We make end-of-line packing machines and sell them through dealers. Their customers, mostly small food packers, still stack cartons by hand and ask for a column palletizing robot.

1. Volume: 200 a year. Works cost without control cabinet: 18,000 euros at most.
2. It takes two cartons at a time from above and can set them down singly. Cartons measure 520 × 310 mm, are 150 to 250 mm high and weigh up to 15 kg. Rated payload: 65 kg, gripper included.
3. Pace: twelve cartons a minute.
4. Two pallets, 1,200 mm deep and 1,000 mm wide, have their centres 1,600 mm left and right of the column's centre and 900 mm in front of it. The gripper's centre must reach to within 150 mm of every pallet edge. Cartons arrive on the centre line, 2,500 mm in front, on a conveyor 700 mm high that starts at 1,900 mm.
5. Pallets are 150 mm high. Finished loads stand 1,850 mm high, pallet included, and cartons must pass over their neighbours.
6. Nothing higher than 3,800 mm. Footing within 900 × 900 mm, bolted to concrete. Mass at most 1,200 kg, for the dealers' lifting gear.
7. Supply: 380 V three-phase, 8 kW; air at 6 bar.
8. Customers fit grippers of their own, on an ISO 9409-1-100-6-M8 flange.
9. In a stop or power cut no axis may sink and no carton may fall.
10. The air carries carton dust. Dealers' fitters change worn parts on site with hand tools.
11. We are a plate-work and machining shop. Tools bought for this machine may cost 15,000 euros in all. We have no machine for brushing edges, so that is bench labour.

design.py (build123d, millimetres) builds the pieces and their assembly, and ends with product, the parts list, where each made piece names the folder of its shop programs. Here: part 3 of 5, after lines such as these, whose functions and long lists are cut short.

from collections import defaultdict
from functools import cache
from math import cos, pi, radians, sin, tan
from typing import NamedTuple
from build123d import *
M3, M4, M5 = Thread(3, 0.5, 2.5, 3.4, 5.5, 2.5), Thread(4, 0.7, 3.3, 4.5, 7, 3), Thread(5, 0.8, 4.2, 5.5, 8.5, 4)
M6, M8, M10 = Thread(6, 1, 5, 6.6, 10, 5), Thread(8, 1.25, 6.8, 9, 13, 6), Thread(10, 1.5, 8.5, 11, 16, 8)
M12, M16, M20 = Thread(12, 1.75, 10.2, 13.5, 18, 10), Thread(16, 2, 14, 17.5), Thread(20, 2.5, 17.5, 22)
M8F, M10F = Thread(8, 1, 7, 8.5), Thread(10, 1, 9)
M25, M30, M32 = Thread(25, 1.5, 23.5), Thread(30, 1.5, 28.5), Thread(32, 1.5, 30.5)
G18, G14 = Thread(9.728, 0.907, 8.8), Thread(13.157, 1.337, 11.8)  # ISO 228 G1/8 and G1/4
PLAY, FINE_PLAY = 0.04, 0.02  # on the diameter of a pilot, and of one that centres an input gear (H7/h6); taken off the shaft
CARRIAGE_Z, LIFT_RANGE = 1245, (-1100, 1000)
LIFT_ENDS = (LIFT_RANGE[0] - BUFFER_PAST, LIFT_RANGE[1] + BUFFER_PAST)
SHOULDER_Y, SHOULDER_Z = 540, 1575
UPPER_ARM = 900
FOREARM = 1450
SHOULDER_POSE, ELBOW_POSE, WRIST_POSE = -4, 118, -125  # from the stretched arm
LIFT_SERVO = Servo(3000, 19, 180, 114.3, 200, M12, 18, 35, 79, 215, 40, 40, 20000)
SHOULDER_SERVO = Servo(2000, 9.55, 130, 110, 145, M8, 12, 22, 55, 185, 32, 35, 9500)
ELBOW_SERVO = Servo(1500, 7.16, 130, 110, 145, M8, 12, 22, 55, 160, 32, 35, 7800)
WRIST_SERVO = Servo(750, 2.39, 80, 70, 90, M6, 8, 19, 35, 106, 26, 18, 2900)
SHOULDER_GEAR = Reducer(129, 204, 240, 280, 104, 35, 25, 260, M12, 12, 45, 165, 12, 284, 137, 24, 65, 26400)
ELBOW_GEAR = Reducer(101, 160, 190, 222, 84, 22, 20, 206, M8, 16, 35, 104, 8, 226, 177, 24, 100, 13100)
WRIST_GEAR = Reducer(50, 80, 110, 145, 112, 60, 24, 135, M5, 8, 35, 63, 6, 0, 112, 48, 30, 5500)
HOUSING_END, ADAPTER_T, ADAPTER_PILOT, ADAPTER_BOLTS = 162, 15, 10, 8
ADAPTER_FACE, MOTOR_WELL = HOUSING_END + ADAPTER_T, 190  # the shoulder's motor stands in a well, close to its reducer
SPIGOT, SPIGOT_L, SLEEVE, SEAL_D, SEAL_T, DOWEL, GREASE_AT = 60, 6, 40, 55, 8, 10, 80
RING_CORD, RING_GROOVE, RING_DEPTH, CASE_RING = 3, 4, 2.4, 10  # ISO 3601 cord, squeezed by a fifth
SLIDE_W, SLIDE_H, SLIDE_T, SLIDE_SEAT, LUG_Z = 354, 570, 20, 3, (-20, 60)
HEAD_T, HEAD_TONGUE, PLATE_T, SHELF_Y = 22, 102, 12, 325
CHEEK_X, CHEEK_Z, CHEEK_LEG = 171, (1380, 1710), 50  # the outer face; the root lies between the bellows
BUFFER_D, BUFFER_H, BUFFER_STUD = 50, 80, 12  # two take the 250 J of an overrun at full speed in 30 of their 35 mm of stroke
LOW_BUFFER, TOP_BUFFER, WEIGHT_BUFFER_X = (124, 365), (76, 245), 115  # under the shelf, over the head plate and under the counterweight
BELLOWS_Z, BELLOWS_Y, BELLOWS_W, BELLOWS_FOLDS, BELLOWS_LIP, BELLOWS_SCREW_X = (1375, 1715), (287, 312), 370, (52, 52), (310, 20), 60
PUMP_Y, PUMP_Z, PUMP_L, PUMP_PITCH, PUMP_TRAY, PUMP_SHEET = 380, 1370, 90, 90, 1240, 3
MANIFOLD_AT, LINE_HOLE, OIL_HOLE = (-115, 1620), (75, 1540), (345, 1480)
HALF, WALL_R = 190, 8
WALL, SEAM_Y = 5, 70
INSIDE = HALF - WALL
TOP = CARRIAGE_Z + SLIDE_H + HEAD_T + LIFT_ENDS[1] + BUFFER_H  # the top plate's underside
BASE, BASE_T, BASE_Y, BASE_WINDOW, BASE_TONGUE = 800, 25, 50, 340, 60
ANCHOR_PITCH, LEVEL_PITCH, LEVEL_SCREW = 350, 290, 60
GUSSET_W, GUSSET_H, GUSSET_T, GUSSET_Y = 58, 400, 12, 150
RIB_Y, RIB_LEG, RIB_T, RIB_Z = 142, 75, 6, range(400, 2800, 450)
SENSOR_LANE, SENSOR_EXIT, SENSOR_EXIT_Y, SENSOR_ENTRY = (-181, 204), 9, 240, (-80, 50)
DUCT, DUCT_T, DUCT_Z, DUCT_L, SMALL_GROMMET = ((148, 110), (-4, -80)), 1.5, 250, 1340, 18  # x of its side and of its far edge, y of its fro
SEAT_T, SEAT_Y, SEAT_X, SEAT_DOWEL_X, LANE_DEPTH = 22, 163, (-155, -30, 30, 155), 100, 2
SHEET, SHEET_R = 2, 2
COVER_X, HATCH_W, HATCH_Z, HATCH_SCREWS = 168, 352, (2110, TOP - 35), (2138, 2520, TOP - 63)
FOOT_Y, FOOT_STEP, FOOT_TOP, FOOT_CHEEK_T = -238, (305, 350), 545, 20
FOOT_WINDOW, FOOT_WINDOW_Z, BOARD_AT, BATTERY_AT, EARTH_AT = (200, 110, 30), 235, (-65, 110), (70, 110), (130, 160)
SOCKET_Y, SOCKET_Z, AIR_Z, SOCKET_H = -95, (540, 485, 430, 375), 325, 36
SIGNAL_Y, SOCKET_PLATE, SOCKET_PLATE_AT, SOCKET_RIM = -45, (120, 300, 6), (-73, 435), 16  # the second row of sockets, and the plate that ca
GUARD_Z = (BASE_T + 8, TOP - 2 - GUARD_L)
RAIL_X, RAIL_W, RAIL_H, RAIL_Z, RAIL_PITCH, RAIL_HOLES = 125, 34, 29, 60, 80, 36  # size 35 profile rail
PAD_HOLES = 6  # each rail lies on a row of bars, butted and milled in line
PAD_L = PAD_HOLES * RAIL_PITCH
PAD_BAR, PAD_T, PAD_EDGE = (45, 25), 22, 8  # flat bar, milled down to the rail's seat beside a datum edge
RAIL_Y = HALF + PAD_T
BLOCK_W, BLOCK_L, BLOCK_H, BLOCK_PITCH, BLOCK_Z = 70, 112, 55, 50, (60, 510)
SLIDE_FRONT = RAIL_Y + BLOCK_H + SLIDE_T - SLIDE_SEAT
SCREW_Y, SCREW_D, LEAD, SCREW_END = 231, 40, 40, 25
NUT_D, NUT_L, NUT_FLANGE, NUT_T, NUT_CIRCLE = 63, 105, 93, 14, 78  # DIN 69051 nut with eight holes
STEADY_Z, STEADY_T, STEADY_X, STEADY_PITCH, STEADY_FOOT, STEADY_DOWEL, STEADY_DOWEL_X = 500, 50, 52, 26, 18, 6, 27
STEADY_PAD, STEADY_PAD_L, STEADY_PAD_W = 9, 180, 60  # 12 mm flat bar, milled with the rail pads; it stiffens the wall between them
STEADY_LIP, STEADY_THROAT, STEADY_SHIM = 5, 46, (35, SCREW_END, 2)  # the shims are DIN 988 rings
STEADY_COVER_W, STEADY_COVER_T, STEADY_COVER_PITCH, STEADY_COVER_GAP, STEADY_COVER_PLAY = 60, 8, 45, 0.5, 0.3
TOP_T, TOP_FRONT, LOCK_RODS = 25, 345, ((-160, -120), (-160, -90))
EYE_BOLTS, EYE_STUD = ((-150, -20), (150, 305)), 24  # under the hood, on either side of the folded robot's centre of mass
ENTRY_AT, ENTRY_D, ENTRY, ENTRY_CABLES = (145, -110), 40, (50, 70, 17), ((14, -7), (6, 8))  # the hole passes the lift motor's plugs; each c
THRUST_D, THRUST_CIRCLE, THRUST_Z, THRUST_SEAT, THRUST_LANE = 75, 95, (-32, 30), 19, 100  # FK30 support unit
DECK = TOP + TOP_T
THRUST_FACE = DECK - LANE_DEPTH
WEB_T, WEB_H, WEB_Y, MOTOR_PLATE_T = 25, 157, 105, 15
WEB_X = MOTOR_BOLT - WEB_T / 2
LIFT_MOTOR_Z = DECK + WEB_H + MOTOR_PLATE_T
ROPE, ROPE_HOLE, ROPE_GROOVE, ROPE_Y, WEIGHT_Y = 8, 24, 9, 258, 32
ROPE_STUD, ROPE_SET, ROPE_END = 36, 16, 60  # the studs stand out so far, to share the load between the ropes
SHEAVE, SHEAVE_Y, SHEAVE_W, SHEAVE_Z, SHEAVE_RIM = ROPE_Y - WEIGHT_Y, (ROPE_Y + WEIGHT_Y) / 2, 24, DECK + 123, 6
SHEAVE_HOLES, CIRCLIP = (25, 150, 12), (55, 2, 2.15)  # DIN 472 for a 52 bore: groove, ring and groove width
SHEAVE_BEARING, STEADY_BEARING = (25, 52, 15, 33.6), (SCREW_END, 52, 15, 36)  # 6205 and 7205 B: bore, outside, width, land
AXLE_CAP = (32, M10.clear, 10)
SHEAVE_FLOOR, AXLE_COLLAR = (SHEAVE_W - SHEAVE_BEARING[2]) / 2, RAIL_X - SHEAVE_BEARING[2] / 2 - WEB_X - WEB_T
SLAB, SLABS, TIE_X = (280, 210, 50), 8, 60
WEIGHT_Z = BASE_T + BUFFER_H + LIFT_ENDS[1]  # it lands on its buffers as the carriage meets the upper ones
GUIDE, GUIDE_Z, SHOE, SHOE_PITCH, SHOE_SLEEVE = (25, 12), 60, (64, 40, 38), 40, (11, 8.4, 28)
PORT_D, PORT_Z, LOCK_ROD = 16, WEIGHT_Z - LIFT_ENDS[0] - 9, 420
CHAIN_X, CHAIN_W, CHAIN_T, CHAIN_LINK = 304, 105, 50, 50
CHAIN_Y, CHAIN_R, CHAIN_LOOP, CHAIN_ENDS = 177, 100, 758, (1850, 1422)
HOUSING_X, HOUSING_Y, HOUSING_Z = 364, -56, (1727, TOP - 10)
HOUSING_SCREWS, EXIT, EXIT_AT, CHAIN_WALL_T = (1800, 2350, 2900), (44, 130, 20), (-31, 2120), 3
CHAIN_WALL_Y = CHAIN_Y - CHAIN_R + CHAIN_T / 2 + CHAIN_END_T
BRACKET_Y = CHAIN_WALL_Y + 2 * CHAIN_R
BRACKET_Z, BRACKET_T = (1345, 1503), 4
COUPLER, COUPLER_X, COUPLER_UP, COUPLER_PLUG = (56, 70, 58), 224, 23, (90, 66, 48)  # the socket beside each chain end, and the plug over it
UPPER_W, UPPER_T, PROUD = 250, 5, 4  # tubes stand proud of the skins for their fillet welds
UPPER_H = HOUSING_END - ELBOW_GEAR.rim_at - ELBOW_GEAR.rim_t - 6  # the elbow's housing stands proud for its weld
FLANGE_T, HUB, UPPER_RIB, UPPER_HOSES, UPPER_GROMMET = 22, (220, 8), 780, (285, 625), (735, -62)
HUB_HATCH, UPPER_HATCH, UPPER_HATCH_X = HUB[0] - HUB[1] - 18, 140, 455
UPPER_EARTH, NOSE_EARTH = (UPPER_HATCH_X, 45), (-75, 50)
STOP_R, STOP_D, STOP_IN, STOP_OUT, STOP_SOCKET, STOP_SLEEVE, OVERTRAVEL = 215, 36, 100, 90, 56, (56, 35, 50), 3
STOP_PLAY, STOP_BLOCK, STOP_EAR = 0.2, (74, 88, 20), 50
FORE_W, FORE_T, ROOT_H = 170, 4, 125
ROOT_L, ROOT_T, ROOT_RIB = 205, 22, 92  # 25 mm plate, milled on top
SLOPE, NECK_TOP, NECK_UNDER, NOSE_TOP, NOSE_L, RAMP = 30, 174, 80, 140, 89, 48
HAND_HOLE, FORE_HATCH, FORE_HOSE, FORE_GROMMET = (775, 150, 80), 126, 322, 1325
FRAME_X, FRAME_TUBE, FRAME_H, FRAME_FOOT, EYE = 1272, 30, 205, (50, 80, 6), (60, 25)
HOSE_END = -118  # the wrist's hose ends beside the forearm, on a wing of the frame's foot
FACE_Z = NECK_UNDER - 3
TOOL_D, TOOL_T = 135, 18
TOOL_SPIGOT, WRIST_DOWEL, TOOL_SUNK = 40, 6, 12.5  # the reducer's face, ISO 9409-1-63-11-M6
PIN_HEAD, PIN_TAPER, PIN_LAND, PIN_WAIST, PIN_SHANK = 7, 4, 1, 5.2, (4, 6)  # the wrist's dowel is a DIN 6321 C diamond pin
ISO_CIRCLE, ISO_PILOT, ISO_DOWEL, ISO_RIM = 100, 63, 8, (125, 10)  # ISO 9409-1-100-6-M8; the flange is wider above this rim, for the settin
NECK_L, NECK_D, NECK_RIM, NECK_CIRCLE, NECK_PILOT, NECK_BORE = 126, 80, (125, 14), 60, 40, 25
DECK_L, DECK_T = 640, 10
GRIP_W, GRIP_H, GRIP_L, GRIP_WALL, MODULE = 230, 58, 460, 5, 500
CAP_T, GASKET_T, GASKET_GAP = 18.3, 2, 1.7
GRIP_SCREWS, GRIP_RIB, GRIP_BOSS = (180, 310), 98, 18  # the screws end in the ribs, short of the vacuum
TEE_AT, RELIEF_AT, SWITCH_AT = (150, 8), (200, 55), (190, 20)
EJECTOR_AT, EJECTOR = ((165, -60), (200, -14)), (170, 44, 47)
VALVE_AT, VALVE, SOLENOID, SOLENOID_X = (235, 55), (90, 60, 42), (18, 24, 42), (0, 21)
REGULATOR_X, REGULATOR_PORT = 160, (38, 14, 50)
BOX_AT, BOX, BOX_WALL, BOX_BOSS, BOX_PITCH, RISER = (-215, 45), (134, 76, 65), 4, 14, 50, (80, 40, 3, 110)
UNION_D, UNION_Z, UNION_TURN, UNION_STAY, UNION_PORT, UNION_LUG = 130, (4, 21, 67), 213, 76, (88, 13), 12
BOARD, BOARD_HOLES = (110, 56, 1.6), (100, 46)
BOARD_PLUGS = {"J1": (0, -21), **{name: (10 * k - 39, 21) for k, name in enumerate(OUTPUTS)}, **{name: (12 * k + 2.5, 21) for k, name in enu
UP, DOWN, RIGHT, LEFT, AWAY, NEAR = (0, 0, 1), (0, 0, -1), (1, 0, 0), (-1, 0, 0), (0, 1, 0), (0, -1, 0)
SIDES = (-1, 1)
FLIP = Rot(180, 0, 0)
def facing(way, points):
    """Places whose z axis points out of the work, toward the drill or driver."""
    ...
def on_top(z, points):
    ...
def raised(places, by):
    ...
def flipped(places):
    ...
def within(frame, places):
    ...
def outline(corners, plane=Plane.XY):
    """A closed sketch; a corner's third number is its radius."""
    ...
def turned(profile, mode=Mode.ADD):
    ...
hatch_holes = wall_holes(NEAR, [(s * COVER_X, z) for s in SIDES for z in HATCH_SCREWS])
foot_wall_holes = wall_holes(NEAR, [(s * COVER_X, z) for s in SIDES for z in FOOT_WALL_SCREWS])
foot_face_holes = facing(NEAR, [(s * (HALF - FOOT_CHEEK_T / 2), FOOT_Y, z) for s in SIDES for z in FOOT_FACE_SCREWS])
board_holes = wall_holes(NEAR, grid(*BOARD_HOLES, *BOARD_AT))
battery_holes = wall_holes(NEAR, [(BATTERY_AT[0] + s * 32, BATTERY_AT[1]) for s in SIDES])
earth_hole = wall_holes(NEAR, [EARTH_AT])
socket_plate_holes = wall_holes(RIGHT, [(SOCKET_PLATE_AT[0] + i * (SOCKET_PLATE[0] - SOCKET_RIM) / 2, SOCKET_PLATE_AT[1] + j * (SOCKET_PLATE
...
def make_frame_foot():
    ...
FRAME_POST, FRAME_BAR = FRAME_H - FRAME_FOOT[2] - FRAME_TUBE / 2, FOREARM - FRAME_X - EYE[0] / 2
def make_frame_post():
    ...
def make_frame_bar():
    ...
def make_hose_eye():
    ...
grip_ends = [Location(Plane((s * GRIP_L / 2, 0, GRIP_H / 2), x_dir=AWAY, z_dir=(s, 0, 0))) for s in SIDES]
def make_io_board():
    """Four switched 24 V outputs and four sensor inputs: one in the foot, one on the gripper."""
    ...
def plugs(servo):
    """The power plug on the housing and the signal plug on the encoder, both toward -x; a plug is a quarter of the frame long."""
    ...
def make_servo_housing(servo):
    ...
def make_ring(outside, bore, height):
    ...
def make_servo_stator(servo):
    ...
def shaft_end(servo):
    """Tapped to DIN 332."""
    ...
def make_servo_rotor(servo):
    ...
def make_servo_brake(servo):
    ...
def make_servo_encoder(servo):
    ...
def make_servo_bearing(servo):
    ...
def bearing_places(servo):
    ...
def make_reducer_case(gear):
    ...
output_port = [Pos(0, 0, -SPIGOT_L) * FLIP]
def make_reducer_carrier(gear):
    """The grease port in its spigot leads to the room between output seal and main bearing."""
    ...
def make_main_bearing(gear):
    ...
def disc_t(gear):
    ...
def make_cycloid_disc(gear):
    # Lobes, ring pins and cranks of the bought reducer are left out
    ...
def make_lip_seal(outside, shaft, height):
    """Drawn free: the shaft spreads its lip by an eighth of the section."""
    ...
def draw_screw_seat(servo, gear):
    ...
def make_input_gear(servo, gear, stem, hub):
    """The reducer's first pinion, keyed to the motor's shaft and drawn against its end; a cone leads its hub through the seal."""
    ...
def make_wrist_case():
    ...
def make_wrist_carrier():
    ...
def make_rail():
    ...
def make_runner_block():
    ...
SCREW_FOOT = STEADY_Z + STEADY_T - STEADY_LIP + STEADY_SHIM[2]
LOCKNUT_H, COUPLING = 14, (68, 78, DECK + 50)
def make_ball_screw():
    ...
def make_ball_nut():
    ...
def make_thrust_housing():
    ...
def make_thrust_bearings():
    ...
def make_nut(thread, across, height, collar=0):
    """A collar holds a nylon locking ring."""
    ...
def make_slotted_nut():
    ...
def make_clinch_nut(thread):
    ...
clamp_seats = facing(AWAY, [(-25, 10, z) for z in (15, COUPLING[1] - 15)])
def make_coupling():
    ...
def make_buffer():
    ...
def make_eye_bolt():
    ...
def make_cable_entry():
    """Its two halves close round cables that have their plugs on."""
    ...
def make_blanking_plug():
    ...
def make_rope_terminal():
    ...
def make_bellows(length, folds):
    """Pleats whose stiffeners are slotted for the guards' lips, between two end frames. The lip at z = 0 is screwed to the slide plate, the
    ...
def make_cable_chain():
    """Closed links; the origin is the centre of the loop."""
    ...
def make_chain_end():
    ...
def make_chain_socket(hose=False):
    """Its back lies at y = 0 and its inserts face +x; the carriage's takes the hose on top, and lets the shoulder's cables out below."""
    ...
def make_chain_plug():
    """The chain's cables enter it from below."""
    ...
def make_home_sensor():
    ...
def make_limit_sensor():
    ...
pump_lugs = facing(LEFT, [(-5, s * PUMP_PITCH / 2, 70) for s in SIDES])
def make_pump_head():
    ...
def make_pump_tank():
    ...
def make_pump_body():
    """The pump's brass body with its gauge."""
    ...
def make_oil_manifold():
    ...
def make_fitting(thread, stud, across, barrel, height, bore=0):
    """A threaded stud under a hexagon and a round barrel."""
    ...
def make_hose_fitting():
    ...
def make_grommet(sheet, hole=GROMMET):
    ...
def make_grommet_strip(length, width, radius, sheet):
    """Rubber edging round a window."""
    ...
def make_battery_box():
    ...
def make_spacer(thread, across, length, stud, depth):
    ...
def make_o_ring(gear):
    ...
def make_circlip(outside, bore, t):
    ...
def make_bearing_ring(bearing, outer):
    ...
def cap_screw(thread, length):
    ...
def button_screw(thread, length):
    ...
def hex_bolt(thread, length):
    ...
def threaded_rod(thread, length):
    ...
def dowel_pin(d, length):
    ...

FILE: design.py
def make_diamond_pin():
    """Its two lands bear across the line to the pilot and its flanks are clear along it: the pilot centres the flange, and the pin only clocks it."""
    r, shank, foot = (WRIST_DOWEL - FINE_PLAY) / 2, PIN_SHANK[0] / 2, -PIN_SHANK[1]
    half = [(PIN_LAND / 2, -r), (PIN_WAIST / 2, 0), (PIN_LAND / 2, r)]
    with BuildPart() as pin:
        turned([(0, foot), (shank - 0.4, foot), (shank, foot + 1.2), (shank, 0), (r, 0), (r, PIN_HEAD - PIN_TAPER), (r - PIN_TAPER * tan(radians(15)), PIN_HEAD), (0, PIN_HEAD)])
        extrude(outline(half + [(-x, y) for x, y in half[::-1]]), PIN_HEAD, both=True, mode=Mode.INTERSECT)
    return pin.part


# ---------------------------------------------------------------- where the links stand
HERE = Location()
CARRIAGE = Pos(0, 0, CARRIAGE_Z)
UPPER = Pos(0, SHOULDER_Y, SHOULDER_Z) * Rot(0, 0, 90 + SHOULDER_POSE)
ELBOW = UPPER * Pos(UPPER_ARM, 0, -ELBOW_GEAR.rim_at - ELBOW_GEAR.rim_t)
FORE = ELBOW * Rot(0, 0, ELBOW_POSE)
WRIST = FORE * Pos(FOREARM, 0, FACE_Z)
TOOL = WRIST * Rot(0, 0, WRIST_POSE)
SHOULDER = Pos(0, SHOULDER_Y, SHOULDER_Z) * Rot(0, 180, 0)
SHOULDER_OUT = UPPER * FLIP
SCREW = Pos(0, SCREW_Y, 0)
COUPLING_AT = SCREW * Pos(0, 0, COUPLING[2]) * Rot(0, 0, 90)
LIFT_MOTOR = SCREW * Pos(0, 0, LIFT_MOTOR_Z) * Rot(0, 0, 90)
SHOULDER_MOTOR, ELBOW_MOTOR, WRIST_MOTOR = (at * Pos(0, 0, gear.motor_at) for at, gear in ((SHOULDER, SHOULDER_GEAR), (ELBOW, ELBOW_GEAR), (WRIST, WRIST_GEAR)))
WEIGHT = Pos(0, WEIGHT_Y, WEIGHT_Z)
NUT = SCREW * CARRIAGE * Pos(0, 0, SLIDE_H + HEAD_T)
GRIP_DECK = TOOL * Pos(0, 0, -TOOL_T - NECK_L)
MODULES = [GRIP_DECK * Pos(s * MODULE / 2, 0, -DECK_T - GRIP_H) for s in SIDES]
IO_BOX = GRIP_DECK * Pos(*BOX_AT, RISER[1])

FOOT_BOARD = Pos(BOARD_AT[0], -HALF - 10, BOARD_AT[1]) * Plane.XZ.location
GRIP_BOARD = IO_BOX * Pos(0, 0, BOX_BOSS)
PUMP = Pos(-CHEEK_X - PUMP_SHEET, PUMP_Y, PUMP_Z)
HOSE_START = COUPLERS["carriage"] * Pos(0, -COUPLER[1] / 2, COUPLER[2])
MANIFOLD = Pos(MANIFOLD_AT[0], SLIDE_FRONT, MANIFOLD_AT[1]) * Rot(-90, 0, 0)
HOSE_FRAME = FORE * Pos(FRAME_X, 0, NECK_TOP)
EYE_TOP = NECK_TOP + FRAME_H - (FRAME_TUBE - EYE[1]) / 2
AXLES = facing(LEFT, [(-WEB_X - WEB_T, SHEAVE_Y, SHEAVE_Z)]) + facing(RIGHT, [(WEB_X + WEB_T, SHEAVE_Y, SHEAVE_Z)])
RAILS = [Location(Plane((s * RAIL_X, RAIL_Y, RAIL_Z), x_dir=UP, z_dir=AWAY)) for s in SIDES]
PADS = [rail * rail_holes(-PAD_T)[k] * Pos((PAD_L - RAIL_PITCH) / 2, 0, 0) * Rot(0, 0, turn) for rail, turn in zip(RAILS, (180, 0)) for k in range(0, RAIL_HOLES, PAD_HOLES)]
STEADY_FACE = Pos(0, HALF, STEADY_Z + STEADY_T / 2) * Rot(-90, 0, 0)
STEADY_PAIR = [SCREW * Pos(0, 0, STEADY_Z + PAIR_AT + k * STEADY_BEARING[2]) for k in range(2)]
STEADY_COVER = SCREW * Pos(0, 0, STEADY_Z - STEADY_COVER_GAP - STEADY_COVER_T)
STOP_PINS = within(UPPER, upper_pins)
WEIGHT_ENDS = [WEIGHT * Pos(0, 0, SLAB[2]) * FLIP, WEIGHT * Pos(0, 0, (SLABS - 1) * SLAB[2])]
SHOES = [end * at for end in WEIGHT_ENDS for at in shoe_seats]
CAPS = [module * at * Pos(0, 0, GASKET_GAP) for module in MODULES for at in grip_ends]
EJECTORS = [GRIP_DECK * Pos(*at) * Rot(0, 0, turn) for at, turn in zip(EJECTOR_AT, (0, 180))]
VALVES = GRIP_DECK * Pos(*VALVE_AT)
TEES = [module * Pos(s * TEE_AT[0], TEE_AT[1], GRIP_H) * Rot(0, 0, turn) for s, module, turn in zip(SIDES, MODULES, (0, -90))]
SWITCHES = [module * Pos(SWITCH_AT[0], -GRIP_W / 2, SWITCH_AT[1]) * Plane.XZ.location for module in MODULES]
REGULATOR = MODULES[1] * Pos(REGULATOR_X, -GRIP_RIB, GRIP_H)
SOLENOIDS = [VALVES * Pos(x, s * 15, VALVE[2]) for s in SIDES for x in SOLENOID_X]
NOSE = FORE * Pos(FOREARM, 0, NECK_UNDER)
UNION = NOSE * Pos(0, 0, FACE_Z - TOOL_T - NECK_L - NECK_UNDER) * Rot(0, 0, UNION_TURN)
STAY_L = NECK_UNDER - FACE_Z + TOOL_T + NECK_L - UNION_Z[2]
EARTHS = {"frame": earth_hole[0], "carriage": facing(RIGHT, [(CHEEK_X, *pump_holes[1])])[0], "upper arm": UPPER * Pos(*UPPER_EARTH, UPPER_T),
          "forearm": NOSE * Pos(*NOSE_EARTH, NOSE_TOP - NECK_UNDER)}
ROPE_ANCHORS = {"counterweight": [WEIGHT_ENDS[1] * Pos(s * RAIL_X, 0, SLAB[2]) for s in SIDES], "carriage": [NUT * Pos(s * RAIL_X, ROPE_Y - SCREW_Y, 0) for s in SIDES]}

bodies, placed = defaultdict(list, frame=[]), {}


def copies(name, piece, body, places):
    """Places a piece, and notes for each copy its body and where it stands."""
    for at in places:
        label = f"{name}-{len(every(name)) + 1}"
        bodies[body].append(label)
        placed[label] = at
    return [at * piece for at in places]


def on_each(name, piece, places, lift=0):
    """One copy on each of several bodies."""
    return [copy for body, at in places.items() for copy in copies(name, piece, body, raised([at], lift))]


def every(*names):
    return [label for label in placed if label in names or label.rpartition("-")[0] in names]


# ---------------------------------------------------------------- words for the product
def made(material, finish, *names):
    return {name: {"folder": name.lower().replace(" ", "_"), "material": material, "finish": finish} for name in names}


def standard(size, *names):
    return {name: {"bought": size} for name in names}


def unit(sold_as, material, finish, grams, threads=()):
    return {"bought": sold_as, "material": material, "finish": finish, "grams": round(grams, 1), "threads": list(threads)}


def threads(male, thread, places, length):
    return [{"male": male, "d": thread.d, "pitch": thread.pitch, "from": at.position, "to": (at * Pos(0, 0, -length)).position} for at in places]


def stud(thread, length):
    return threads(True, thread, [HERE], length)


def servo_pieces(axis, servo):
    sold_as = f"AC servo motor {servo.watts} W {servo.torque} N m, {servo.frame} mm flange, 380 V, shaft seal, thermal protector, 23-bit absolute encoder, 24 V spring brake {1.6 * servo.torque:.0f} N m"
    parts = {"motor housing": ("aluminium", "#34373c paint", 0.246), "stator": ("steel", "copper", 0.36), "rotor": ("steel", "steel", 0.23), "motor bearing": ("steel", "steel", 0.012),
             "encoder": ("PA6-GF30", "black plastic", 0.04), "brake": ("steel", "blackened steel", 0.1)}
    tapped = {"rotor": threads(False, servo.bolt, shaft_end(servo), 2.5 * servo.bolt.d)}
    return {f"{axis} {part}": unit(sold_as, material, finish, share * servo.grams, tapped.get(part, ())) for part, (material, finish, share) in parts.items()}


def reducer_pieces(axis, gear):
    sold_as = f"two-stage cycloidal reducer {gear.ratio}:1, {gear.rim} mm flange, with main bearings and seals"
    return {f"{axis} reducer case": unit(sold_as, "steel", "blackened steel", 0.27 * gear.grams),
            f"{axis} carrier": unit(sold_as, "steel", "steel", 0.37 * gear.grams, threads(False, M12, flipped(output_holes(gear)), 22) + threads(False, G18, output_port, 10)),
            f"{axis} cycloid disc": unit(sold_as, "steel", "steel", 0.12 * gear.grams),
            f"{axis} main bearing": unit(sold_as, "steel", "steel", 0.045 * gear.grams),
            f"{axis} input gear": unit(sold_as, "steel", "steel", 700),
            f"{axis} output seal": unit(sold_as, "rubber NBR", "black rubber", 50),
            f"{axis} case seal": unit(sold_as, "rubber NBR", "black rubber", 6),
            **standard(f"ORING {gear.body - 2 * RING_CORD}x{RING_CORD}", f"{axis} O-ring"),
            **standard(f"ISO4762 M{gear.bolt.d}x{gear.bolt_length}", f"{axis} case screw"),
            **standard(f"ISO4762 M8x{gear.draw_screw}", f"{axis} draw screw")}


def joined(how, name, *others):
    return [[a, b, how] for a in every(name) for b in every(*others)]


def paired(how, name, other):
    return [[a, b, how] for a, b in zip(every(name), every(other))]


def heading(frame, way):
    return (frame * Pos(way)).position - frame.position


def put(way, travel, *names):
    return [{"put": [label for name in names for label in ([name] if name[0] == "@" else every(name))], "from": way, "travel": travel}]


def along(travel, *names):
    """Copies that go in along their own z axes, a step for each direction."""
    ways = defaultdict(list)
    for label in every(*names):
        ways[tuple(round(v, 6) for v in heading(placed[label], UP))].append(label)
    return [{"put": labels, "from": way, "travel": travel} for way, labels in ways.items()]


def first(*names):
    return [{"put": every(*names)}]


def group(name, way, travel, *steps):
    return [{"group": name, "steps": sum(steps, [])}, *put(way, travel, "@" + name)]


def numbered(name, *numbers):
    return [f"{name}-{n}" for n in numbers]


def motor_parts(axis):
    return [f"{axis} {part}" for part in ("motor housing", "stator", "rotor", "motor bearing", "brake", "encoder")]


def servo_steps(axis, gear, way):
    """The input gear is screwed to the motor on the bench, and goes into the reducer with it."""
    return (group(f"{axis} motor", way, gear.motor_at - gear.tip + 10, first(*motor_parts(axis)), put(-Vector(way), 60, f"{axis} input gear"), along(gear.draw_screw + 20, f"{axis} draw screw"))
            + along(60, f"{axis} motor screw"))


def joint_steps(axis, gear, number, way):
    """way: from the reducer's output toward its motor."""
    parts = [f"{axis} {part}" for part in ("reducer case", "case seal", "main bearing", "output seal", "carrier", "cycloid disc")]
    return (put(-Vector(way), 180, *parts) + along(50, f"{axis} case screw")
            + group(f"{axis} motor adapter", way, 60, first(f"{axis} adapter"), put(-Vector(way), 15, f"Input seal-{number}"), put(-Vector(way), 60, f"{axis} O-ring"))
            + along(80, f"{axis} adapter screw", f"Grease nipple-{number}", f"Grease plug-{number}") + servo_steps(axis, gear, way))


def earthing(number, travel):
    return [step for part in ("lug", "washer", "screw") for step in along(travel, f"Earth {part}-{number}")]


def axis_joint(name, on, moves, frame, swing=None, pose=0):
    return {"name": name, "type": "hinge", "on": on, "moves": moves, "at": frame.position, "axis": UP, **({"range": [-swing - pose, swing - pose]} if swing else {})}


def drive(joint, servo, gain, speed):
    return {"joint": joint, "by": [f"{joint.title()} stator-1", f"{joint.title()} rotor-1"], "rated": round(servo.torque * gain), "peak": round(3 * servo.torque * gain), "speed": speed, "brake": True}


def run(body, frame, *stations):
    """Points that a cable passes, each with its direction there."""
    return [(body, (frame * Pos(point)).position, heading(frame, way).normalized()) for point, way in stations]


def plug(body, motor, servo, which):
    return run(body, motor * plugs(servo)[which], ((0, 0, servo.frame / 4), DOWN))


def board_plug(body, board, name, way):
    return run(body, board, ((*BOARD_PLUGS[name], BOARD[2]), way))


def strand(stations, a, b):
    """One cable of a bundle, a and b off its centre line."""
    across, before, out = Vector(RIGHT), stations[0][2], []
    for body, point, way in stations:
        across -= (before + way) * (across.dot(way) / (1 + before.dot(way)))
        out.append((body, point + across * a + way.cross(across) * b, way))
        before = way
    return out


def cable(d, finish, *runs):
    return {"d": d, "finish": finish, "through": sum(runs, [])}


if __name__ == "__main__":
    assembly = Compound(children=[
        # The column
        *copies("Base plate", make_base_plate(), "frame", [Pos(0, BASE_Y, 0)]),  # Base plate
        *copies("Levelling screw", hex_bolt(M20, LEVEL_SCREW), "frame", within(Pos(0, BASE_Y, LEVEL_SCREW - BASE_T), level_holes)),  # Levelling screw
        *copies("Levelling nut", make_nut(M20, 30, 18), "frame", within(Pos(0, BASE_Y, 0), level_holes)),  # Levelling nut
        *copies("Back shell", make_back_shell(), "frame", [HERE]),  # Back shell
        *copies("Front shell", make_front_shell(), "frame", [HERE]),  # Front shell
        *copies("Gusset", make_gusset(), "frame", [Rot(0, 0, turn) * Pos(HALF, s * GUSSET_Y + GUSSET_T / 2, BASE_T) * Plane.XZ.location for turn in (0, 180) for s in SIDES]),  # Gusset
        *copies("Column rib", make_column_rib(), "frame", [Pos(0, INSIDE, z) for z in RIB_Z]),  # Column rib
        *copies("Top seat", make_top_seat(), "frame", [Rot(0, 0, turn) * Pos(0, INSIDE, TOP + LANE_DEPTH - SEAT_T) for turn in (0, 180)]),  # Top seat
        *copies("Rail pad", make_rail_pad(), "frame", PADS),  # Rail pad
        *copies("Steady pad", make_steady_pad(), "frame", [STEADY_FACE]),  # Steady pad
        *copies("Cable duct", make_cable_duct(), "frame", [Pos(0, 0, DUCT_Z + k * DUCT_L) for k in range(2)]),  # Cable duct
        *copies("Weight guide", make_weight_guide(), "frame", [Pos(s * (INSIDE - GUIDE[0] / 2), WEIGHT_Y, GUIDE_Z) for s in SIDES]),  # Weight guide
        *copies("Buffer post", make_buffer_post(), "frame", [Pos(s * LOW_BUFFER[0], LOW_BUFFER[1], BASE_T) for s in SIDES]),  # Buffer post
        *copies("Foot cheek", make_foot_cheek(), "frame", [Pos(x, -HALF, BASE_T) * Plane.YZ.location for x in (-HALF, HALF - FOOT_CHEEK_T)]),  # Foot cheek
        *copies("Foot cover", make_foot_cover(), "frame", [HERE]),  # Foot cover
        *copies("Foot screw", button_screw(M5, 8), "frame", raised(foot_wall_holes + foot_face_holes, SHEET)),  # Foot screw
        *copies("Hatch cover", make_hatch_cover(), "frame", [Pos(0, -HALF, sum(HATCH_Z) / 2) * Plane.XZ.location]),  # Hatch cover
        *copies("Hatch screw", button_screw(M5, 8), "frame", raised(hatch_holes, SHEET)),  # Hatch screw
        *copies("Left guard", make_left_guard(), "frame", [HERE]),  # Left guard
        *copies("Upper guard", make_upper_guard(), "frame", [HERE]),  # Upper guard
        *copies("Right guard", make_right_guard(), "frame", [Pos(0, 0, z - GUARD_Z[0]) for z in GUARD_Z]),  # Right guard
        *copies("Guard screw", button_screw(M5, 8), "frame", raised(guard_holes[-1] + guard_holes[1], SHEET)),  # Guard screw
        *copies("Chain wall", make_chain_wall(), "frame", [HERE]),  # Chain wall
        *copies("Housing nut", make_clinch_nut(M5), "frame", flipped(raised(lip_holes, -CHAIN_WALL_T))),  # Housing nut
        *copies("Chain wall screw", button_screw(M5, 10), "frame", raised(chain_wall_holes, CHAIN_WALL_T)),  # Chain wall screw
        *copies("Chain housing", make_chain_housing(), "frame", [HERE]),  # Chain housing
        *copies("Housing cap", make_housing_cap(), "frame", [Pos(HALF, HOUSING_Y - SHEET, HOUSING_Z[1])]),  # Housing cap
        *copies("Housing screw", button_screw(M5, 8), "frame", raised(cover_holes + lip_holes, SHEET)),  # Housing screw
        *copies("Port cap", make_blanking_plug(), "frame", weight_ports),  # Port cap
        *copies("Socket plate", make_socket_plate(), "frame", [SOCKET_FACE]),  # Socket plate
        *copies("Socket plate screw", button_screw(M5, 12), "frame", raised(socket_plate_holes, SOCKET_PLATE[2])),  # Socket plate screw
        *copies("Power socket", make_fitting(M32, 10, 38, 36, SOCKET_H), "frame", power_holes[:1]),  # Power socket
        *copies("Shoulder power socket", make_fitting(M25, 10, 32, 30, SOCKET_H), "frame", [power_holes[1]]),  # Shoulder power socket
        *copies("Elbow power socket", make_fitting(M25, 10, 32, 30, SOCKET_H), "frame", [power_holes[2]]),  # Elbow power socket
        *copies("Wrist power socket", make_fitting(M25, 10, 32, 30, SOCKET_H), "frame", [power_holes[3]]),  # Wrist power socket
        *copies("Lift encoder socket", make_fitting(M25, 10, 32, 26, SOCKET_H), "frame", [signal_holes[0]]),  # Lift encoder socket
        *copies("Shoulder encoder socket", make_fitting(M25, 10, 32, 26, SOCKET_H), "frame", [signal_holes[1]]),  # Shoulder encoder socket
        *copies("Elbow encoder socket", make_fitting(M25, 10, 32, 26, SOCKET_H), "frame", [signal_holes[2]]),  # Elbow encoder socket
        *copies("Wrist encoder socket", make_fitting(M25, 10, 32, 26, SOCKET_H), "frame", [signal_holes[3]]),  # Wrist encoder socket
        *copies("Signal socket", make_fitting(M25, 10, 32, 28, SOCKET_H), "frame", signal_holes[-1:]),  # Signal socket
        *copies("Air inlet", make_fitting(G14, 10, 19, 16, 30, bore=8), "frame", air_hole),  # Air inlet
        *on_each("Earth screw", cap_screw(M6, 10), EARTHS, 1.7),  # Earth screw
        *on_each("Earth washer", make_ring(11, 6.4, 0.7), EARTHS, 1),  # Earth washer
        *on_each("Earth lug", make_ring(12, 6.4, 1), EARTHS),  # Earth lug
        *copies("Board spacer", make_spacer(M3, 5.5, 10, WALL, 7), "frame", board_holes),  # Board spacer
        *copies("IO board", make_io_board(), "frame", [FOOT_BOARD]),  # IO board
        *copies("Board screw", button_screw(M3, 6), "frame", raised(board_holes, 10 + BOARD[2])),  # Board screw
        *copies("Encoder battery", make_battery_box(), "frame", [Pos(BATTERY_AT[0], -HALF, BATTERY_AT[1]) * Plane.XZ.location]),  # Encoder battery
        *copies("Battery screw", cap_screw(M4, 10), "frame", raised(battery_holes, 3)),  # Battery screw
        *copies("Home sensor", make_home_sensor(), "frame", home_holes),  # Home sensor
        *copies("Sensor nut", make_nut(M8F, 13, 4), "frame", raised(home_holes, -SHEET - 4)),  # Sensor nut
        *copies("Limit sensor", make_limit_sensor(), "frame", limit_noses),  # Limit sensor
        *copies("Sensor screw", cap_screw(M4, 10), "frame", raised(limit_nuts, 6)),  # Sensor screw
        *copies("Guard nut", make_clinch_nut(M4), "frame", flipped(raised(limit_nuts, -SHEET))),  # Guard nut
        *copies("Sensor grommet", make_grommet(SHEET, SENSOR_EXIT), "frame", sensor_exits),  # Sensor grommet
        *copies("Lead grommet", make_grommet(WALL, SMALL_GROMMET), "frame", sensor_entry),  # Lead grommet
        *copies("Foot grommet", make_grommet_strip(*FOOT_WINDOW, WALL), "frame", [Pos(0, -HALF, FOOT_WINDOW_Z) * Plane.XZ.location]),  # Foot grommet
        *copies("Exit grommet", make_grommet_strip(*EXIT, WALL), "frame", [Pos(HALF, *EXIT_AT) * Plane.YZ.location]),  # Exit grommet
        # The lift
        *copies("Rail", make_rail(), "frame", RAILS),  # Rail
        *copies("Rail screw", cap_screw(M8, 30), "frame", [rail * hole for rail in RAILS for hole in rail_holes(RAIL_H - 12)]),  # Rail screw
        *copies("Runner block", make_runner_block(), "carriage", [rail * Pos(CARRIAGE_Z + z - RAIL_Z, 0, 0) for rail in RAILS for z in BLOCK_Z]),  # Runner block
        *copies("Lift buffer", make_buffer(), "frame", [Pos(s * x, y, z) * turn for (x, y), z, turn in ((LOW_BUFFER, SHELF_UNDER + LIFT_ENDS[0] - BUFFER_H, HERE), (TOP_BUFFER, TOP, FLIP)) for s in SIDES]),  # Lift buffer
        *copies("Weight buffer", make_buffer(), "frame", weight_buffers),  # Weight buffer
        *copies("Screw steady", make_screw_steady(), "frame", [SCREW * Pos(0, 0, STEADY_Z)]),  # Screw steady
        *copies("Steady screw", cap_screw(M8, 30), "frame", raised(steady_holes, STEADY_PAD + STEADY_FOOT)),  # Steady screw
        *copies("Steady dowel", dowel_pin(STEADY_DOWEL, 16), "frame", within(STEADY_FACE, on_top(STEADY_PAD - 8, steady_dowels))),  # Steady dowel
        *copies("Steady bearing outer", make_bearing_ring(STEADY_BEARING, True), "frame", STEADY_PAIR),  # Steady bearing outer
        *copies("Steady bearing inner", make_bearing_ring(STEADY_BEARING, False), "lift rotor", STEADY_PAIR),  # Steady bearing inner
        *copies("Ball screw", make_ball_screw(), "lift rotor", [SCREW * Pos(0, 0, SCREW_FOOT)]),  # Ball screw
        *copies("Steady shim", make_ring(*STEADY_SHIM), "lift rotor", raised(STEADY_PAIR[:1], PAIR_W)),  # Steady shim
        *copies("Steady lock nut", make_slotted_nut(), "lift rotor", flipped(STEADY_PAIR[:1])),  # Steady lock nut
        *copies("Steady cover", make_steady_cover(), "frame", [STEADY_COVER]),  # Steady cover
        *copies("Steady cover screw", cap_screw(M5, 16), "frame", within(STEADY_COVER, steady_cover_holes)),  # Steady cover screw
        *copies("Ball nut", make_ball_nut(), "carriage", [NUT]),  # Ball nut
        *copies("Ball nut screw", cap_screw(M8, 30), "carriage", within(NUT, raised(nut_holes, NUT_T))),  # Ball nut screw
        *copies("Top plate", make_top_plate(), "frame", [Pos(0, 0, TOP)]),  # Top plate
        *copies("Top dowel", dowel_pin(DOWEL, 24), "frame", on_top(TOP + LANE_DEPTH - 12, top_dowels)),  # Top dowel
        *copies("Top screw", cap_screw(M12, 45), "frame", [Pos(x, y, THRUST_FACE if abs(x) < THRUST_LANE / 2 else DECK) for x, y in seat_screws]),  # Top screw
        *copies("Eye bolt", make_eye_bolt(), "frame", on_top(DECK, EYE_BOLTS)),  # Eye bolt
        *copies("Lock rod", threaded_rod(M12, LOCK_ROD), "frame", on_top(DECK + 15, LOCK_RODS)),  # Lock rod
        *copies("Lock rod nut", make_nut(M12, 18, 10.8), "frame", on_top(DECK, LOCK_RODS)),  # Lock rod nut
        *copies("Cable entry", make_cable_entry(), "frame", [Pos(*ENTRY_AT, DECK)]),  # Cable entry
        *copies("Entry screw", cap_screw(M5, 25), "frame", within(Pos(*ENTRY_AT, DECK), raised(entry_holes, ENTRY[2]))),  # Entry screw
        *copies("Motor web", make_motor_web(), "frame", [Pos(x, SCREW_Y, DECK) * Plane.YZ.location for x in (-WEB_X - WEB_T, WEB_X)]),  # Motor web
        *copies("Thrust housing", make_thrust_housing(), "frame", [SCREW * Pos(0, 0, THRUST_FACE)]),  # Thrust housing
        *copies("Thrust bearings", make_thrust_bearings(), "lift rotor", [SCREW * Pos(0, 0, THRUST_FACE)]),  # Thrust bearings
        *copies("Thrust screw", cap_screw(M10, 40), "frame", within(SCREW, raised(thrust_holes, THRUST_FACE + THRUST_SEAT))),  # Thrust screw
        *copies("Screw lock nut", make_nut(M30, 41, LOCKNUT_H), "lift rotor", [SCREW * Pos(0, 0, THRUST_FACE + THRUST_Z[1])]),  # Screw lock nut
        *copies("Coupling", make_coupling(), "lift rotor", [COUPLING_AT]),  # Coupling
        *copies("Coupling screw", cap_screw(M6, 25), "lift rotor", within(COUPLING_AT, clamp_seats)),  # Coupling screw
        *copies("Motor plate", make_motor_plate(), "frame", [SCREW * Pos(0, 0, DECK + WEB_H)]),  # Motor plate
        *copies("Motor plate dowel", dowel_pin(ISO_DOWEL, 24), "frame", within(SCREW, on_top(DECK + WEB_H - 12, lift_dowels))),  # Motor plate dowel
        *copies("Lift motor housing", make_servo_housing(LIFT_SERVO), "frame", [LIFT_MOTOR]),  # Lift motor housing
        *copies("Lift stator", make_servo_stator(LIFT_SERVO), "frame", [LIFT_MOTOR]),  # Lift stator
        *copies("Lift rotor", make_servo_rotor(LIFT_SERVO), "lift rotor", [LIFT_MOTOR]),  # Lift rotor
        *copies("Lift motor bearing", make_servo_bearing(LIFT_SERVO), "frame", within(LIFT_MOTOR, bearing_places(LIFT_SERVO))),  # Lift motor bearing
        *copies("Lift brake", make_servo_brake(LIFT_SERVO), "frame", [LIFT_MOTOR]),  # Lift brake
        *copies("Lift encoder", make_servo_encoder(LIFT_SERVO), "frame", [LIFT_MOTOR]),  # Lift encoder
        *copies("Lift motor screw", cap_screw(LIFT_SERVO.bolt, 50), "frame", within(LIFT_MOTOR, motor_holes(LIFT_SERVO, LIFT_SERVO.flange))),  # Lift motor screw
        *copies("Sheave axle", make_sheave_axle(), "frame", AXLES),  # Sheave axle
        *copies("Sheave bearing inner", make_bearing_ring(SHEAVE_BEARING, False), "frame", raised(AXLES, AXLE_COLLAR)),  # Sheave bearing inner
        *copies("Sheave bearing outer", make_bearing_ring(SHEAVE_BEARING, True), "left sheave", [AXLES[0] * Pos(0, 0, AXLE_COLLAR)]),  # Sheave bearing outer
        *copies("Sheave", make_sheave(), "left sheave", [AXLES[0] * Pos(0, 0, AXLE_COLLAR - SHEAVE_FLOOR)]),  # Sheave
        *copies("Circlip", make_circlip(CIRCLIP[0], 46, CIRCLIP[1]), "left sheave", [AXLES[0] * Pos(0, 0, AXLE_COLLAR + SHEAVE_BEARING[2] + 0.05)]),  # Circlip
        *copies("Sheave bearing outer", make_bearing_ring(SHEAVE_BEARING, True), "right sheave", [AXLES[1] * Pos(0, 0, AXLE_COLLAR)]),  # Sheave bearing outer
        *copies("Sheave", make_sheave(), "right sheave", [AXLES[1] * Pos(0, 0, AXLE_COLLAR - SHEAVE_FLOOR)]),  # Sheave
        *copies("Circlip", make_circlip(CIRCLIP[0], 46, CIRCLIP[1]), "right sheave", [AXLES[1] * Pos(0, 0, AXLE_COLLAR + SHEAVE_BEARING[2] + 0.05)]),  # Circlip
        *copies("Axle cap", make_axle_cap(), "frame", raised(AXLES, AXLE_COLLAR + SHEAVE_BEARING[2]) + flipped(raised(AXLES, -WEB_T))),  # Axle cap
        *copies("Axle screw", cap_screw(M10, 110), "frame", raised(AXLES, AXLE_COLLAR + SHEAVE_BEARING[2] + AXLE_CAP[2])),  # Axle screw
        *copies("Axle nut", make_nut(M10, 16, 8.4, 3), "frame", flipped(raised(AXLES, -WEB_T - AXLE_CAP[2]))),  # Axle nut
        *copies("Hood", make_hood(), "frame", [Pos(0, 0, TOP)]),  # Hood
        *copies("Hood end", make_hood_end(), "frame", [Pos(0, y, DECK + 1) * Plane.XZ.location for y in (SHEET - HALF, TOP_FRONT)]),  # Hood end
        *copies("Hood screw", button_screw(M5, 8), "frame", within(Pos(0, 0, TOP), raised(hood_holes, SHEET))),  # Hood screw
        # The counterweight
        *copies("Weight end", make_weight_end(), "counterweight", WEIGHT_ENDS),  # Weight end
        *copies("Weight slab", make_weight_slab(), "counterweight", [WEIGHT * Pos(0, 0, k * SLAB[2]) for k in range(1, SLABS - 1)]),  # Weight slab
        *copies("Tie rod", threaded_rod(M16, 450), "counterweight", within(WEIGHT_ENDS[1], raised(tie_holes, 25))),  # Tie rod

        *copies("Tie nut", make_nut(M16, 24, 14.8, 4.8), "counterweight", [end * hole for end in WEIGHT_ENDS for hole in tie_holes]),  # Tie nut
        *copies("Guide shoe", make_guide_shoe(), "counterweight", SHOES),  # Guide shoe
        *copies("Shoe sleeve", make_ring(*SHOE_SLEEVE), "counterweight", [shoe * hole for shoe in SHOES for hole in shoe_holes]),  # Shoe sleeve
        *copies("Shoe screw", cap_screw(M8, 40), "counterweight", [shoe * hole for shoe in SHOES for hole in raised(shoe_holes, SHOE_SLEEVE[2])]),  # Shoe screw
        *copies("Rope terminal", make_rope_terminal(), "counterweight", raised(ROPE_ANCHORS["counterweight"], ROPE_SET)),  # Rope terminal
        *copies("Rope nut", make_nut(M12, 18, 10.8), "counterweight", ROPE_ANCHORS["counterweight"]),  # Rope nut
        # The carriage
        *copies("Slide plate", make_slide_plate(), "carriage", [CARRIAGE * Pos(0, SLIDE_FRONT, 0) * Plane.XZ.location]),  # Slide plate
        *copies("Block screw", cap_screw(M8, 20), "carriage", facing(AWAY, [(x, SLIDE_FRONT - 9, CARRIAGE_Z + z) for x, z in block_holes])),  # Block screw
        *copies("Head plate", make_head_plate(), "carriage", [NUT * Pos(0, 0, -HEAD_T)]),  # Head plate
        *copies("Rope terminal", make_rope_terminal(), "carriage", raised(ROPE_ANCHORS["carriage"], ROPE_SET)),  # Rope terminal
        *copies("Rope nut", make_nut(M12, 18, 10.8), "carriage", ROPE_ANCHORS["carriage"]),  # Rope nut
        *copies("Cheek", make_cheek(), "carriage", [CARRIAGE * Pos(x, SLIDE_FRONT, 0) * Plane.YZ.location for x in (-CHEEK_X, CHEEK_X - PLATE_T)]),  # Cheek
        *copies("Shelf", make_shelf(), "carriage", [Pos(0, SHOULDER_Y, z) for z in (SHELF_UNDER, SHELF_TOP - PLATE_T)]),  # Shelf
        *copies("Stop block", make_stop_block(), "carriage", [Pos(-CHEEK_X, STOP_Y, SHELF_TOP) * Rot(0, 180, 0), Pos(CHEEK_X, STOP_Y, SHELF_TOP - STOP_BLOCK[2])]),  # Stop block
        *copies("Shoulder housing", make_shoulder_housing(), "carriage", [SHOULDER * Pos(0, 0, SHOULDER_Z - SHELF_TOP)]),  # Shoulder housing
        *copies("Chain bracket", make_chain_bracket(), "carriage", [HERE]),  # Chain bracket
        *copies("Bracket grommet", make_grommet(BRACKET_T), "carriage", bracket_hole),  # Bracket grommet
        *copies("Cable chain", make_cable_chain(), "frame", [Pos(CHAIN_X, CHAIN_Y, CHAIN_LOOP)]),  # Cable chain
        *copies("Chain end", make_chain_end(), "frame", [Pos(CHAIN_X, CHAIN_WALL_Y, CHAIN_ENDS[0])]),  # Chain end
        *copies("Chain end", make_chain_end(), "carriage", [Pos(CHAIN_X, BRACKET_Y, CHAIN_ENDS[1])]),  # Chain end
        *copies("Chain screw", button_screw(M6, 10), "frame", chain_end_holes(CHAIN_WALL_Y + CHAIN_WALL_T, CHAIN_ENDS[0])),  # Chain screw
        *copies("Chain screw", button_screw(M6, 10), "carriage", chain_end_holes(BRACKET_Y + BRACKET_T, CHAIN_ENDS[1])),  # Chain screw
        *copies("Column socket", make_chain_socket(), "frame", [COUPLERS["frame"]]),  # Column socket
        *copies("Carriage socket", make_chain_socket(hose=True), "carriage", [COUPLERS["carriage"]]),  # Carriage socket
        *on_each("Chain plug", make_chain_plug(), COUPLERS),  # Chain plug
        *copies("Chain socket screw", button_screw(M6, 10), "frame", coupler_holes["frame"]),  # Chain socket screw
        *copies("Chain socket screw", button_screw(M6, 10), "carriage", coupler_holes["carriage"]),  # Chain socket screw
        *copies("Upper bellows", make_bellows(TOP - BELLOWS_Z[1], BELLOWS_FOLDS[1]), "frame", [Pos(0, 0, BELLOWS_Z[1])]),  # Upper bellows
        *copies("Lower bellows", make_bellows(BELLOWS_Z[0] - BASE_T, BELLOWS_FOLDS[0]), "frame", [Pos(0, 0, BELLOWS_Z[0]) * Rot(0, 180, 0)]),  # Lower bellows
        *copies("Bellows screw", button_screw(M5, 12), "frame", on_top(BASE_T + 3, bellows_feet) + flipped(on_top(TOP - 3, bellows_feet))),  # Bellows screw
        *copies("Bellows screw", button_screw(M5, 12), "carriage", facing(AWAY, [(x, BELLOWS_Y[0], CARRIAGE_Z + z) for x, z in bellows_holes])),  # Bellows screw
        *copies("Pump bracket", make_pump_bracket(), "carriage", [HERE]),  # Pump bracket
        *copies("Pump head", make_pump_head(), "carriage", [PUMP]),  # Pump head
        *copies("Pump body", make_pump_body(), "carriage", [PUMP * Pos(-PUMP_L / 2 - 5, 0, 0)]),  # Pump body
        *copies("Pump tank", make_pump_tank(), "carriage", [PUMP * Pos(-PUMP_L / 2 - 5, 0, 0)]),  # Pump tank
        *copies("Pump screw", cap_screw(M6, 20), "carriage", within(PUMP, pump_lugs)),  # Pump screw
        *copies("Cheek grommet", make_grommet(PLATE_T, SMALL_GROMMET), "carriage", [at for s in SIDES for at in facing((s, 0, 0), [(s * CHEEK_X, *OIL_HOLE)])]),  # Cheek grommet
        *copies("Slide grommet", make_grommet(SLIDE_T, SMALL_GROMMET), "carriage", facing(AWAY, [(x, SLIDE_FRONT, CARRIAGE_Z + z) for x, z in line_holes])),  # Slide grommet
        *copies("Oil manifold", make_oil_manifold(), "carriage", [MANIFOLD]),  # Oil manifold
        *copies("Manifold screw", cap_screw(M5, 25), "carriage", [MANIFOLD * Pos(0, s * 38, 16) for s in SIDES]),  # Manifold screw
        *copies("Hose fitting", make_hose_fitting(), "carriage", [HOSE_START]),  # Hose fitting
        # The shoulder
        *copies("Shoulder reducer case", make_reducer_case(SHOULDER_GEAR), "carriage", [SHOULDER]),  # Shoulder reducer case
        *copies("Shoulder case seal", make_o_ring(SHOULDER_GEAR), "carriage", [SHOULDER * Pos(0, 0, SHOULDER_GEAR.rim_at + SHOULDER_GEAR.rim_t + CASE_RING)]),  # Shoulder case seal
        *copies("Shoulder main bearing", make_main_bearing(SHOULDER_GEAR), "carriage", [SHOULDER * Pos(0, 0, z) for z in (15, SHOULDER_GEAR.length - 24)]),  # Shoulder main bearing
        *copies("Shoulder output seal", make_lip_seal(SHOULDER_GEAR.body - 16, SHOULDER_GEAR.output, 7), "carriage", [SHOULDER * Pos(0, 0, 6.5)]),  # Shoulder output seal
        *copies("Shoulder carrier", make_reducer_carrier(SHOULDER_GEAR), "upper arm", [SHOULDER_OUT]),  # Shoulder carrier
        *copies("Shoulder cycloid disc", make_cycloid_disc(SHOULDER_GEAR), "upper arm", [SHOULDER_OUT * Pos(0, 0, 30 + k * disc_t(SHOULDER_GEAR)) for k in range(2)]),  # Shoulder cycloid disc
        *copies("Shoulder input gear", make_input_gear(SHOULDER_SERVO, SHOULDER_GEAR, 24, SLEEVE), "shoulder rotor", [SHOULDER]),  # Shoulder input gear
        *copies("Shoulder draw screw", cap_screw(SHOULDER_SERVO.bolt, SHOULDER_GEAR.draw_screw), "shoulder rotor", [SHOULDER * draw_screw_seat(SHOULDER_SERVO, SHOULDER_GEAR)]),  # Shoulder draw screw
        *copies("Shoulder case screw", cap_screw(SHOULDER_GEAR.bolt, SHOULDER_GEAR.bolt_length), "carriage", within(SHOULDER, flipped(case_holes(SHOULDER_GEAR, SHOULDER_GEAR.rim_at)))),  # Shoulder case screw
        *copies("Shoulder output screw", cap_screw(M12, 40), "upper arm", within(SHOULDER_OUT, flipped(output_holes(SHOULDER_GEAR, -FLANGE_T)))),  # Shoulder output screw
        *copies("Output dowel", dowel_pin(DOWEL, 24), "upper arm", within(SHOULDER_OUT, flipped(output_dowel(SHOULDER_GEAR, 11)))),  # Output dowel
        *copies("Shoulder adapter", make_shoulder_adapter(), "carriage", [SHOULDER * Pos(0, 0, HOUSING_END)]),  # Shoulder adapter
        *copies("Shoulder O-ring", make_o_ring(SHOULDER_GEAR), "carriage", [SHOULDER * Pos(0, 0, HOUSING_END - ADAPTER_PILOT / 2)]),  # Shoulder O-ring
        *copies("Input seal", make_lip_seal(SEAL_D, SLEEVE, SEAL_T), "carriage", [SHOULDER_MOTOR * Pos(0, 0, SEAL_T - ADAPTER_T - ADAPTER_PILOT) * FLIP]),  # Input seal
        *copies("Shoulder adapter screw", cap_screw(M8, 30), "carriage", within(SHOULDER, adapter_holes(SHOULDER_GEAR, ADAPTER_FACE))),  # Shoulder adapter screw
        *copies("Grease nipple", make_fitting(G18, 8, 11, 7, 16), "carriage", within(SHOULDER_MOTOR, adapter_port())),  # Grease nipple
        *copies("Grease plug", make_fitting(G18, 8, 14, 13, 8), "upper arm", within(SHOULDER_OUT, output_port)),  # Grease plug
        *copies("Shoulder motor housing", make_servo_housing(SHOULDER_SERVO), "carriage", [SHOULDER_MOTOR]),  # Shoulder motor housing
        *copies("Shoulder stator", make_servo_stator(SHOULDER_SERVO), "carriage", [SHOULDER_MOTOR]),  # Shoulder stator
        *copies("Shoulder rotor", make_servo_rotor(SHOULDER_SERVO), "shoulder rotor", [SHOULDER_MOTOR]),  # Shoulder rotor
        *copies("Shoulder motor bearing", make_servo_bearing(SHOULDER_SERVO), "carriage", within(SHOULDER_MOTOR, bearing_places(SHOULDER_SERVO))),  # Shoulder motor bearing
        *copies("Shoulder brake", make_servo_brake(SHOULDER_SERVO), "carriage", [SHOULDER_MOTOR]),  # Shoulder brake
        *copies("Shoulder encoder", make_servo_encoder(SHOULDER_SERVO), "carriage", [SHOULDER_MOTOR]),  # Shoulder encoder
        *copies("Shoulder motor screw", cap_screw(SHOULDER_SERVO.bolt, 25), "carriage", within(SHOULDER_MOTOR, motor_holes(SHOULDER_SERVO, SHOULDER_SERVO.flange))),  # Shoulder motor screw
        # The upper arm
        *copies("Upper floor", make_upper_floor(), "upper arm", [UPPER]),  # Upper floor
        *copies("Upper deck", make_upper_deck(), "upper arm", [UPPER * Pos(0, 0, UPPER_H - UPPER_T)]),  # Upper deck
        *copies("Upper wall", make_upper_wall(), "upper arm", [UPPER, UPPER * Pos(UPPER_ARM, 0, 0) * Rot(0, 0, 180)]),  # Upper wall
        *copies("Upper rib", make_upper_rib(), "upper arm", [UPPER * Pos(UPPER_RIB - UPPER_T / 2, 0, UPPER_H / 2) * Plane.YZ.location]),  # Upper rib
        *copies("Shoulder flange", make_shoulder_flange(), "upper arm", [UPPER]),  # Shoulder flange
        *copies("Shoulder hub", make_shoulder_hub(), "upper arm", [UPPER * Pos(0, 0, FLANGE_T)]),  # Shoulder hub
        *copies("Elbow housing", make_elbow_housing(), "upper arm", [UPPER * Pos(UPPER_ARM, 0, 0)]),  # Elbow housing
        *copies("Stop socket", make_stop_socket(), "upper arm", STOP_PINS),  # Stop socket
        *copies("Stop pin", make_stop_pin(), "upper arm", STOP_PINS),  # Stop pin
        *copies("Stop screw", cap_screw(M10, 35), "upper arm", raised(STOP_PINS, UPPER_H + PROUD)),  # Stop screw
        *copies("Stop sleeve", make_ring(*STOP_SLEEVE), "upper arm", raised(STOP_PINS, 2 - STOP_OUT)),  # Stop sleeve
        *copies("Shoulder lid", make_shoulder_lid(), "upper arm", [UPPER * Pos(0, 0, UPPER_H + PROUD)]),  # Shoulder lid
        *copies("Shoulder lid screw", button_screw(M4, 8), "upper arm", within(UPPER, lid_holes(HUB_HATCH, UPPER_H + PROUD + SHEET))),  # Shoulder lid screw
        *copies("Upper lid", make_upper_lid(), "upper arm", [UPPER * Pos(UPPER_HATCH_X, 0, UPPER_H)]),  # Upper lid
        *copies("Upper lid screw", button_screw(M4, 8), "upper arm", within(UPPER * Pos(UPPER_HATCH_X, 0, 0), lid_holes(UPPER_HATCH, UPPER_H + SHEET))),  # Upper lid screw
        *copies("Hose fitting", make_hose_fitting(), "upper arm", [UPPER * Pos(x, 0, UPPER_H) for x in UPPER_HOSES]),  # Hose fitting
        *copies("Upper grommet", make_grommet(UPPER_T), "upper arm", [UPPER * Pos(*UPPER_GROMMET, UPPER_H)]),  # Upper grommet
        # The elbow
        *copies("Elbow reducer case", make_reducer_case(ELBOW_GEAR), "upper arm", [ELBOW]),  # Elbow reducer case
        *copies("Elbow case seal", make_o_ring(ELBOW_GEAR), "upper arm", [ELBOW * Pos(0, 0, ELBOW_GEAR.rim_at + ELBOW_GEAR.rim_t + CASE_RING)]),  # Elbow case seal
        *copies("Elbow main bearing", make_main_bearing(ELBOW_GEAR), "upper arm", [ELBOW * Pos(0, 0, z) for z in (15, ELBOW_GEAR.length - 24)]),  # Elbow main bearing
        *copies("Elbow output seal", make_lip_seal(ELBOW_GEAR.body - 16, ELBOW_GEAR.output, 7), "upper arm", [ELBOW * Pos(0, 0, 6.5)]),  # Elbow output seal
        *copies("Elbow carrier", make_reducer_carrier(ELBOW_GEAR), "forearm", [FORE]),  # Elbow carrier
        *copies("Elbow cycloid disc", make_cycloid_disc(ELBOW_GEAR), "forearm", [FORE * Pos(0, 0, 30 + k * disc_t(ELBOW_GEAR)) for k in range(2)]),  # Elbow cycloid disc
        *copies("Elbow input gear", make_input_gear(ELBOW_SERVO, ELBOW_GEAR, 24, SLEEVE), "elbow rotor", [ELBOW]),  # Elbow input gear
        *copies("Elbow draw screw", cap_screw(ELBOW_SERVO.bolt, ELBOW_GEAR.draw_screw), "elbow rotor", [ELBOW * draw_screw_seat(ELBOW_SERVO, ELBOW_GEAR)]),  # Elbow draw screw
        *copies("Elbow case screw", cap_screw(ELBOW_GEAR.bolt, ELBOW_GEAR.bolt_length), "upper arm", within(ELBOW, flipped(case_holes(ELBOW_GEAR, ELBOW_GEAR.rim_at)))),  # Elbow case screw
        *copies("Elbow output screw", cap_screw(M12, 40), "forearm", within(FORE, flipped(output_holes(ELBOW_GEAR, -ROOT_T)))),  # Elbow output screw
        *copies("Output dowel", dowel_pin(DOWEL, 24), "forearm", within(FORE, flipped(output_dowel(ELBOW_GEAR, 11)))),  # Output dowel
        *copies("Elbow adapter", make_elbow_adapter(), "upper arm", [ELBOW * Pos(0, 0, HOUSING_END)]),  # Elbow adapter
        *copies("Elbow O-ring", make_o_ring(ELBOW_GEAR), "upper arm", [ELBOW * Pos(0, 0, HOUSING_END - ADAPTER_PILOT / 2)]),  # Elbow O-ring
        *copies("Input seal", make_lip_seal(SEAL_D, SLEEVE, SEAL_T), "upper arm", [ELBOW_MOTOR * Pos(0, 0, SEAL_T - ADAPTER_T - ADAPTER_PILOT) * FLIP]),  # Input seal
        *copies("Elbow adapter screw", cap_screw(M8, 30), "upper arm", within(ELBOW, adapter_holes(ELBOW_GEAR, ADAPTER_FACE))),  # Elbow adapter screw
        *copies("Grease nipple", make_fitting(G18, 8, 11, 7, 16), "forearm", within(FORE, output_port)),  # Grease nipple
        *copies("Grease plug", make_fitting(G18, 8, 14, 13, 8), "upper arm", within(ELBOW_MOTOR, adapter_port())),  # Grease plug
        *copies("Elbow motor housing", make_servo_housing(ELBOW_SERVO), "upper arm", [ELBOW_MOTOR]),  # Elbow motor housing
        *copies("Elbow stator", make_servo_stator(ELBOW_SERVO), "upper arm", [ELBOW_MOTOR]),  # Elbow stator
        *copies("Elbow rotor", make_servo_rotor(ELBOW_SERVO), "elbow rotor", [ELBOW_MOTOR]),  # Elbow rotor
        *copies("Elbow motor bearing", make_servo_bearing(ELBOW_SERVO), "upper arm", within(ELBOW_MOTOR, bearing_places(ELBOW_SERVO))),  # Elbow motor bearing
        *copies("Elbow brake", make_servo_brake(ELBOW_SERVO), "upper arm", [ELBOW_MOTOR]),  # Elbow brake
        *copies("Elbow encoder", make_servo_encoder(ELBOW_SERVO), "upper arm", [ELBOW_MOTOR]),  # Elbow encoder
        *copies("Elbow motor screw", cap_screw(ELBOW_SERVO.bolt, 25), "upper arm", within(ELBOW_MOTOR, motor_holes(ELBOW_SERVO, ELBOW_SERVO.flange))),  # Elbow motor screw
        # The forearm
        *copies("Left wall", make_left_wall(), "forearm", [FORE]),  # Left wall
        *copies("Right wall", make_right_wall(), "forearm", [FORE]),  # Right wall
        *copies("Top strip", make_top_strip(), "forearm", [FORE]),  # Top strip
        *copies("Under strip", make_under_strip(), "forearm", [FORE]),  # Under strip
        *copies("Root plate", make_root_plate(), "forearm", [FORE * Pos(0, 0, -ROOT_T)]),  # Root plate
        *copies("Root rib", make_root_rib(), "forearm", [FORE * Pos(ROOT_RIB, 0, (FORE_T - ROOT_H - ROOT_T) / 2) * Plane.YZ.location]),  # Root rib
        *copies("Nose block", make_nose_block(), "forearm", [NOSE]),  # Nose block
        *copies("Elbow lid", make_elbow_lid(), "forearm", [FORE * Pos(0, 0, -ROOT_H - SHEET)]),  # Elbow lid
        *copies("Elbow lid screw", button_screw(M4, 8), "forearm", within(FORE, flipped(lid_holes(FORE_HATCH, -ROOT_H - SHEET)))),  # Elbow lid screw
        *copies("Frame foot", make_frame_foot(), "forearm", [HOSE_FRAME]),  # Frame foot
        *copies("Frame post", make_frame_post(), "forearm", [HOSE_FRAME * Pos(0, 0, FRAME_FOOT[2])]),  # Frame post
        *copies("Frame bar", make_frame_bar(), "forearm", [HOSE_FRAME * Location(Plane((FRAME_BAR, 0, FRAME_H - FRAME_TUBE / 2), x_dir=DOWN, z_dir=LEFT))]),  # Frame bar
        *copies("Hose eye", make_hose_eye(), "forearm", [FORE * Pos(FOREARM, 0, EYE_TOP - EYE[1])]),  # Hose eye
        *copies("Frame screw", button_screw(M6, 16), "forearm", within(HOSE_FRAME, on_top(FRAME_FOOT[2], frame_holes))),  # Frame screw
        *copies("Frame nut", make_clinch_nut(M6), "forearm", within(HOSE_FRAME, flipped(on_top(-FORE_T, frame_holes)))),  # Frame nut
        *copies("Hose fitting", make_hose_fitting(), "forearm", [FORE * Pos(FORE_HOSE, 0, 0), FORE * Pos(FOREARM, 0, EYE_TOP), HOSE_FRAME * Pos(0, HOSE_END, FRAME_FOOT[2])]),  # Hose fitting
        *copies("Grommet", make_grommet(FORE_T), "forearm", [FORE * Pos(FORE_GROMMET, 0, NECK_TOP)]),  # Grommet
        # The wrist
        *copies("Wrist reducer case", make_wrist_case(), "forearm", [WRIST]),  # Wrist reducer case
        *copies("Wrist main bearing", make_ring(98, WRIST_GEAR.output - 11.94, 14), "forearm", [WRIST * Pos(0, 0, 19)]),  # Wrist main bearing
        *copies("Wrist output seal", make_lip_seal(98, WRIST_GEAR.output, 7), "forearm", [WRIST * Pos(0, 0, 9)]),  # Wrist output seal
        *copies("Wrist carrier", make_wrist_carrier(), "tool", [TOOL]),  # Wrist carrier
        *copies("Wrist input gear", make_input_gear(WRIST_SERVO, WRIST_GEAR, 14, 30), "wrist rotor", [WRIST]),  # Wrist input gear
        *copies("Wrist draw screw", cap_screw(WRIST_SERVO.bolt, WRIST_GEAR.draw_screw), "wrist rotor", [WRIST * draw_screw_seat(WRIST_SERVO, WRIST_GEAR)]),  # Wrist draw screw
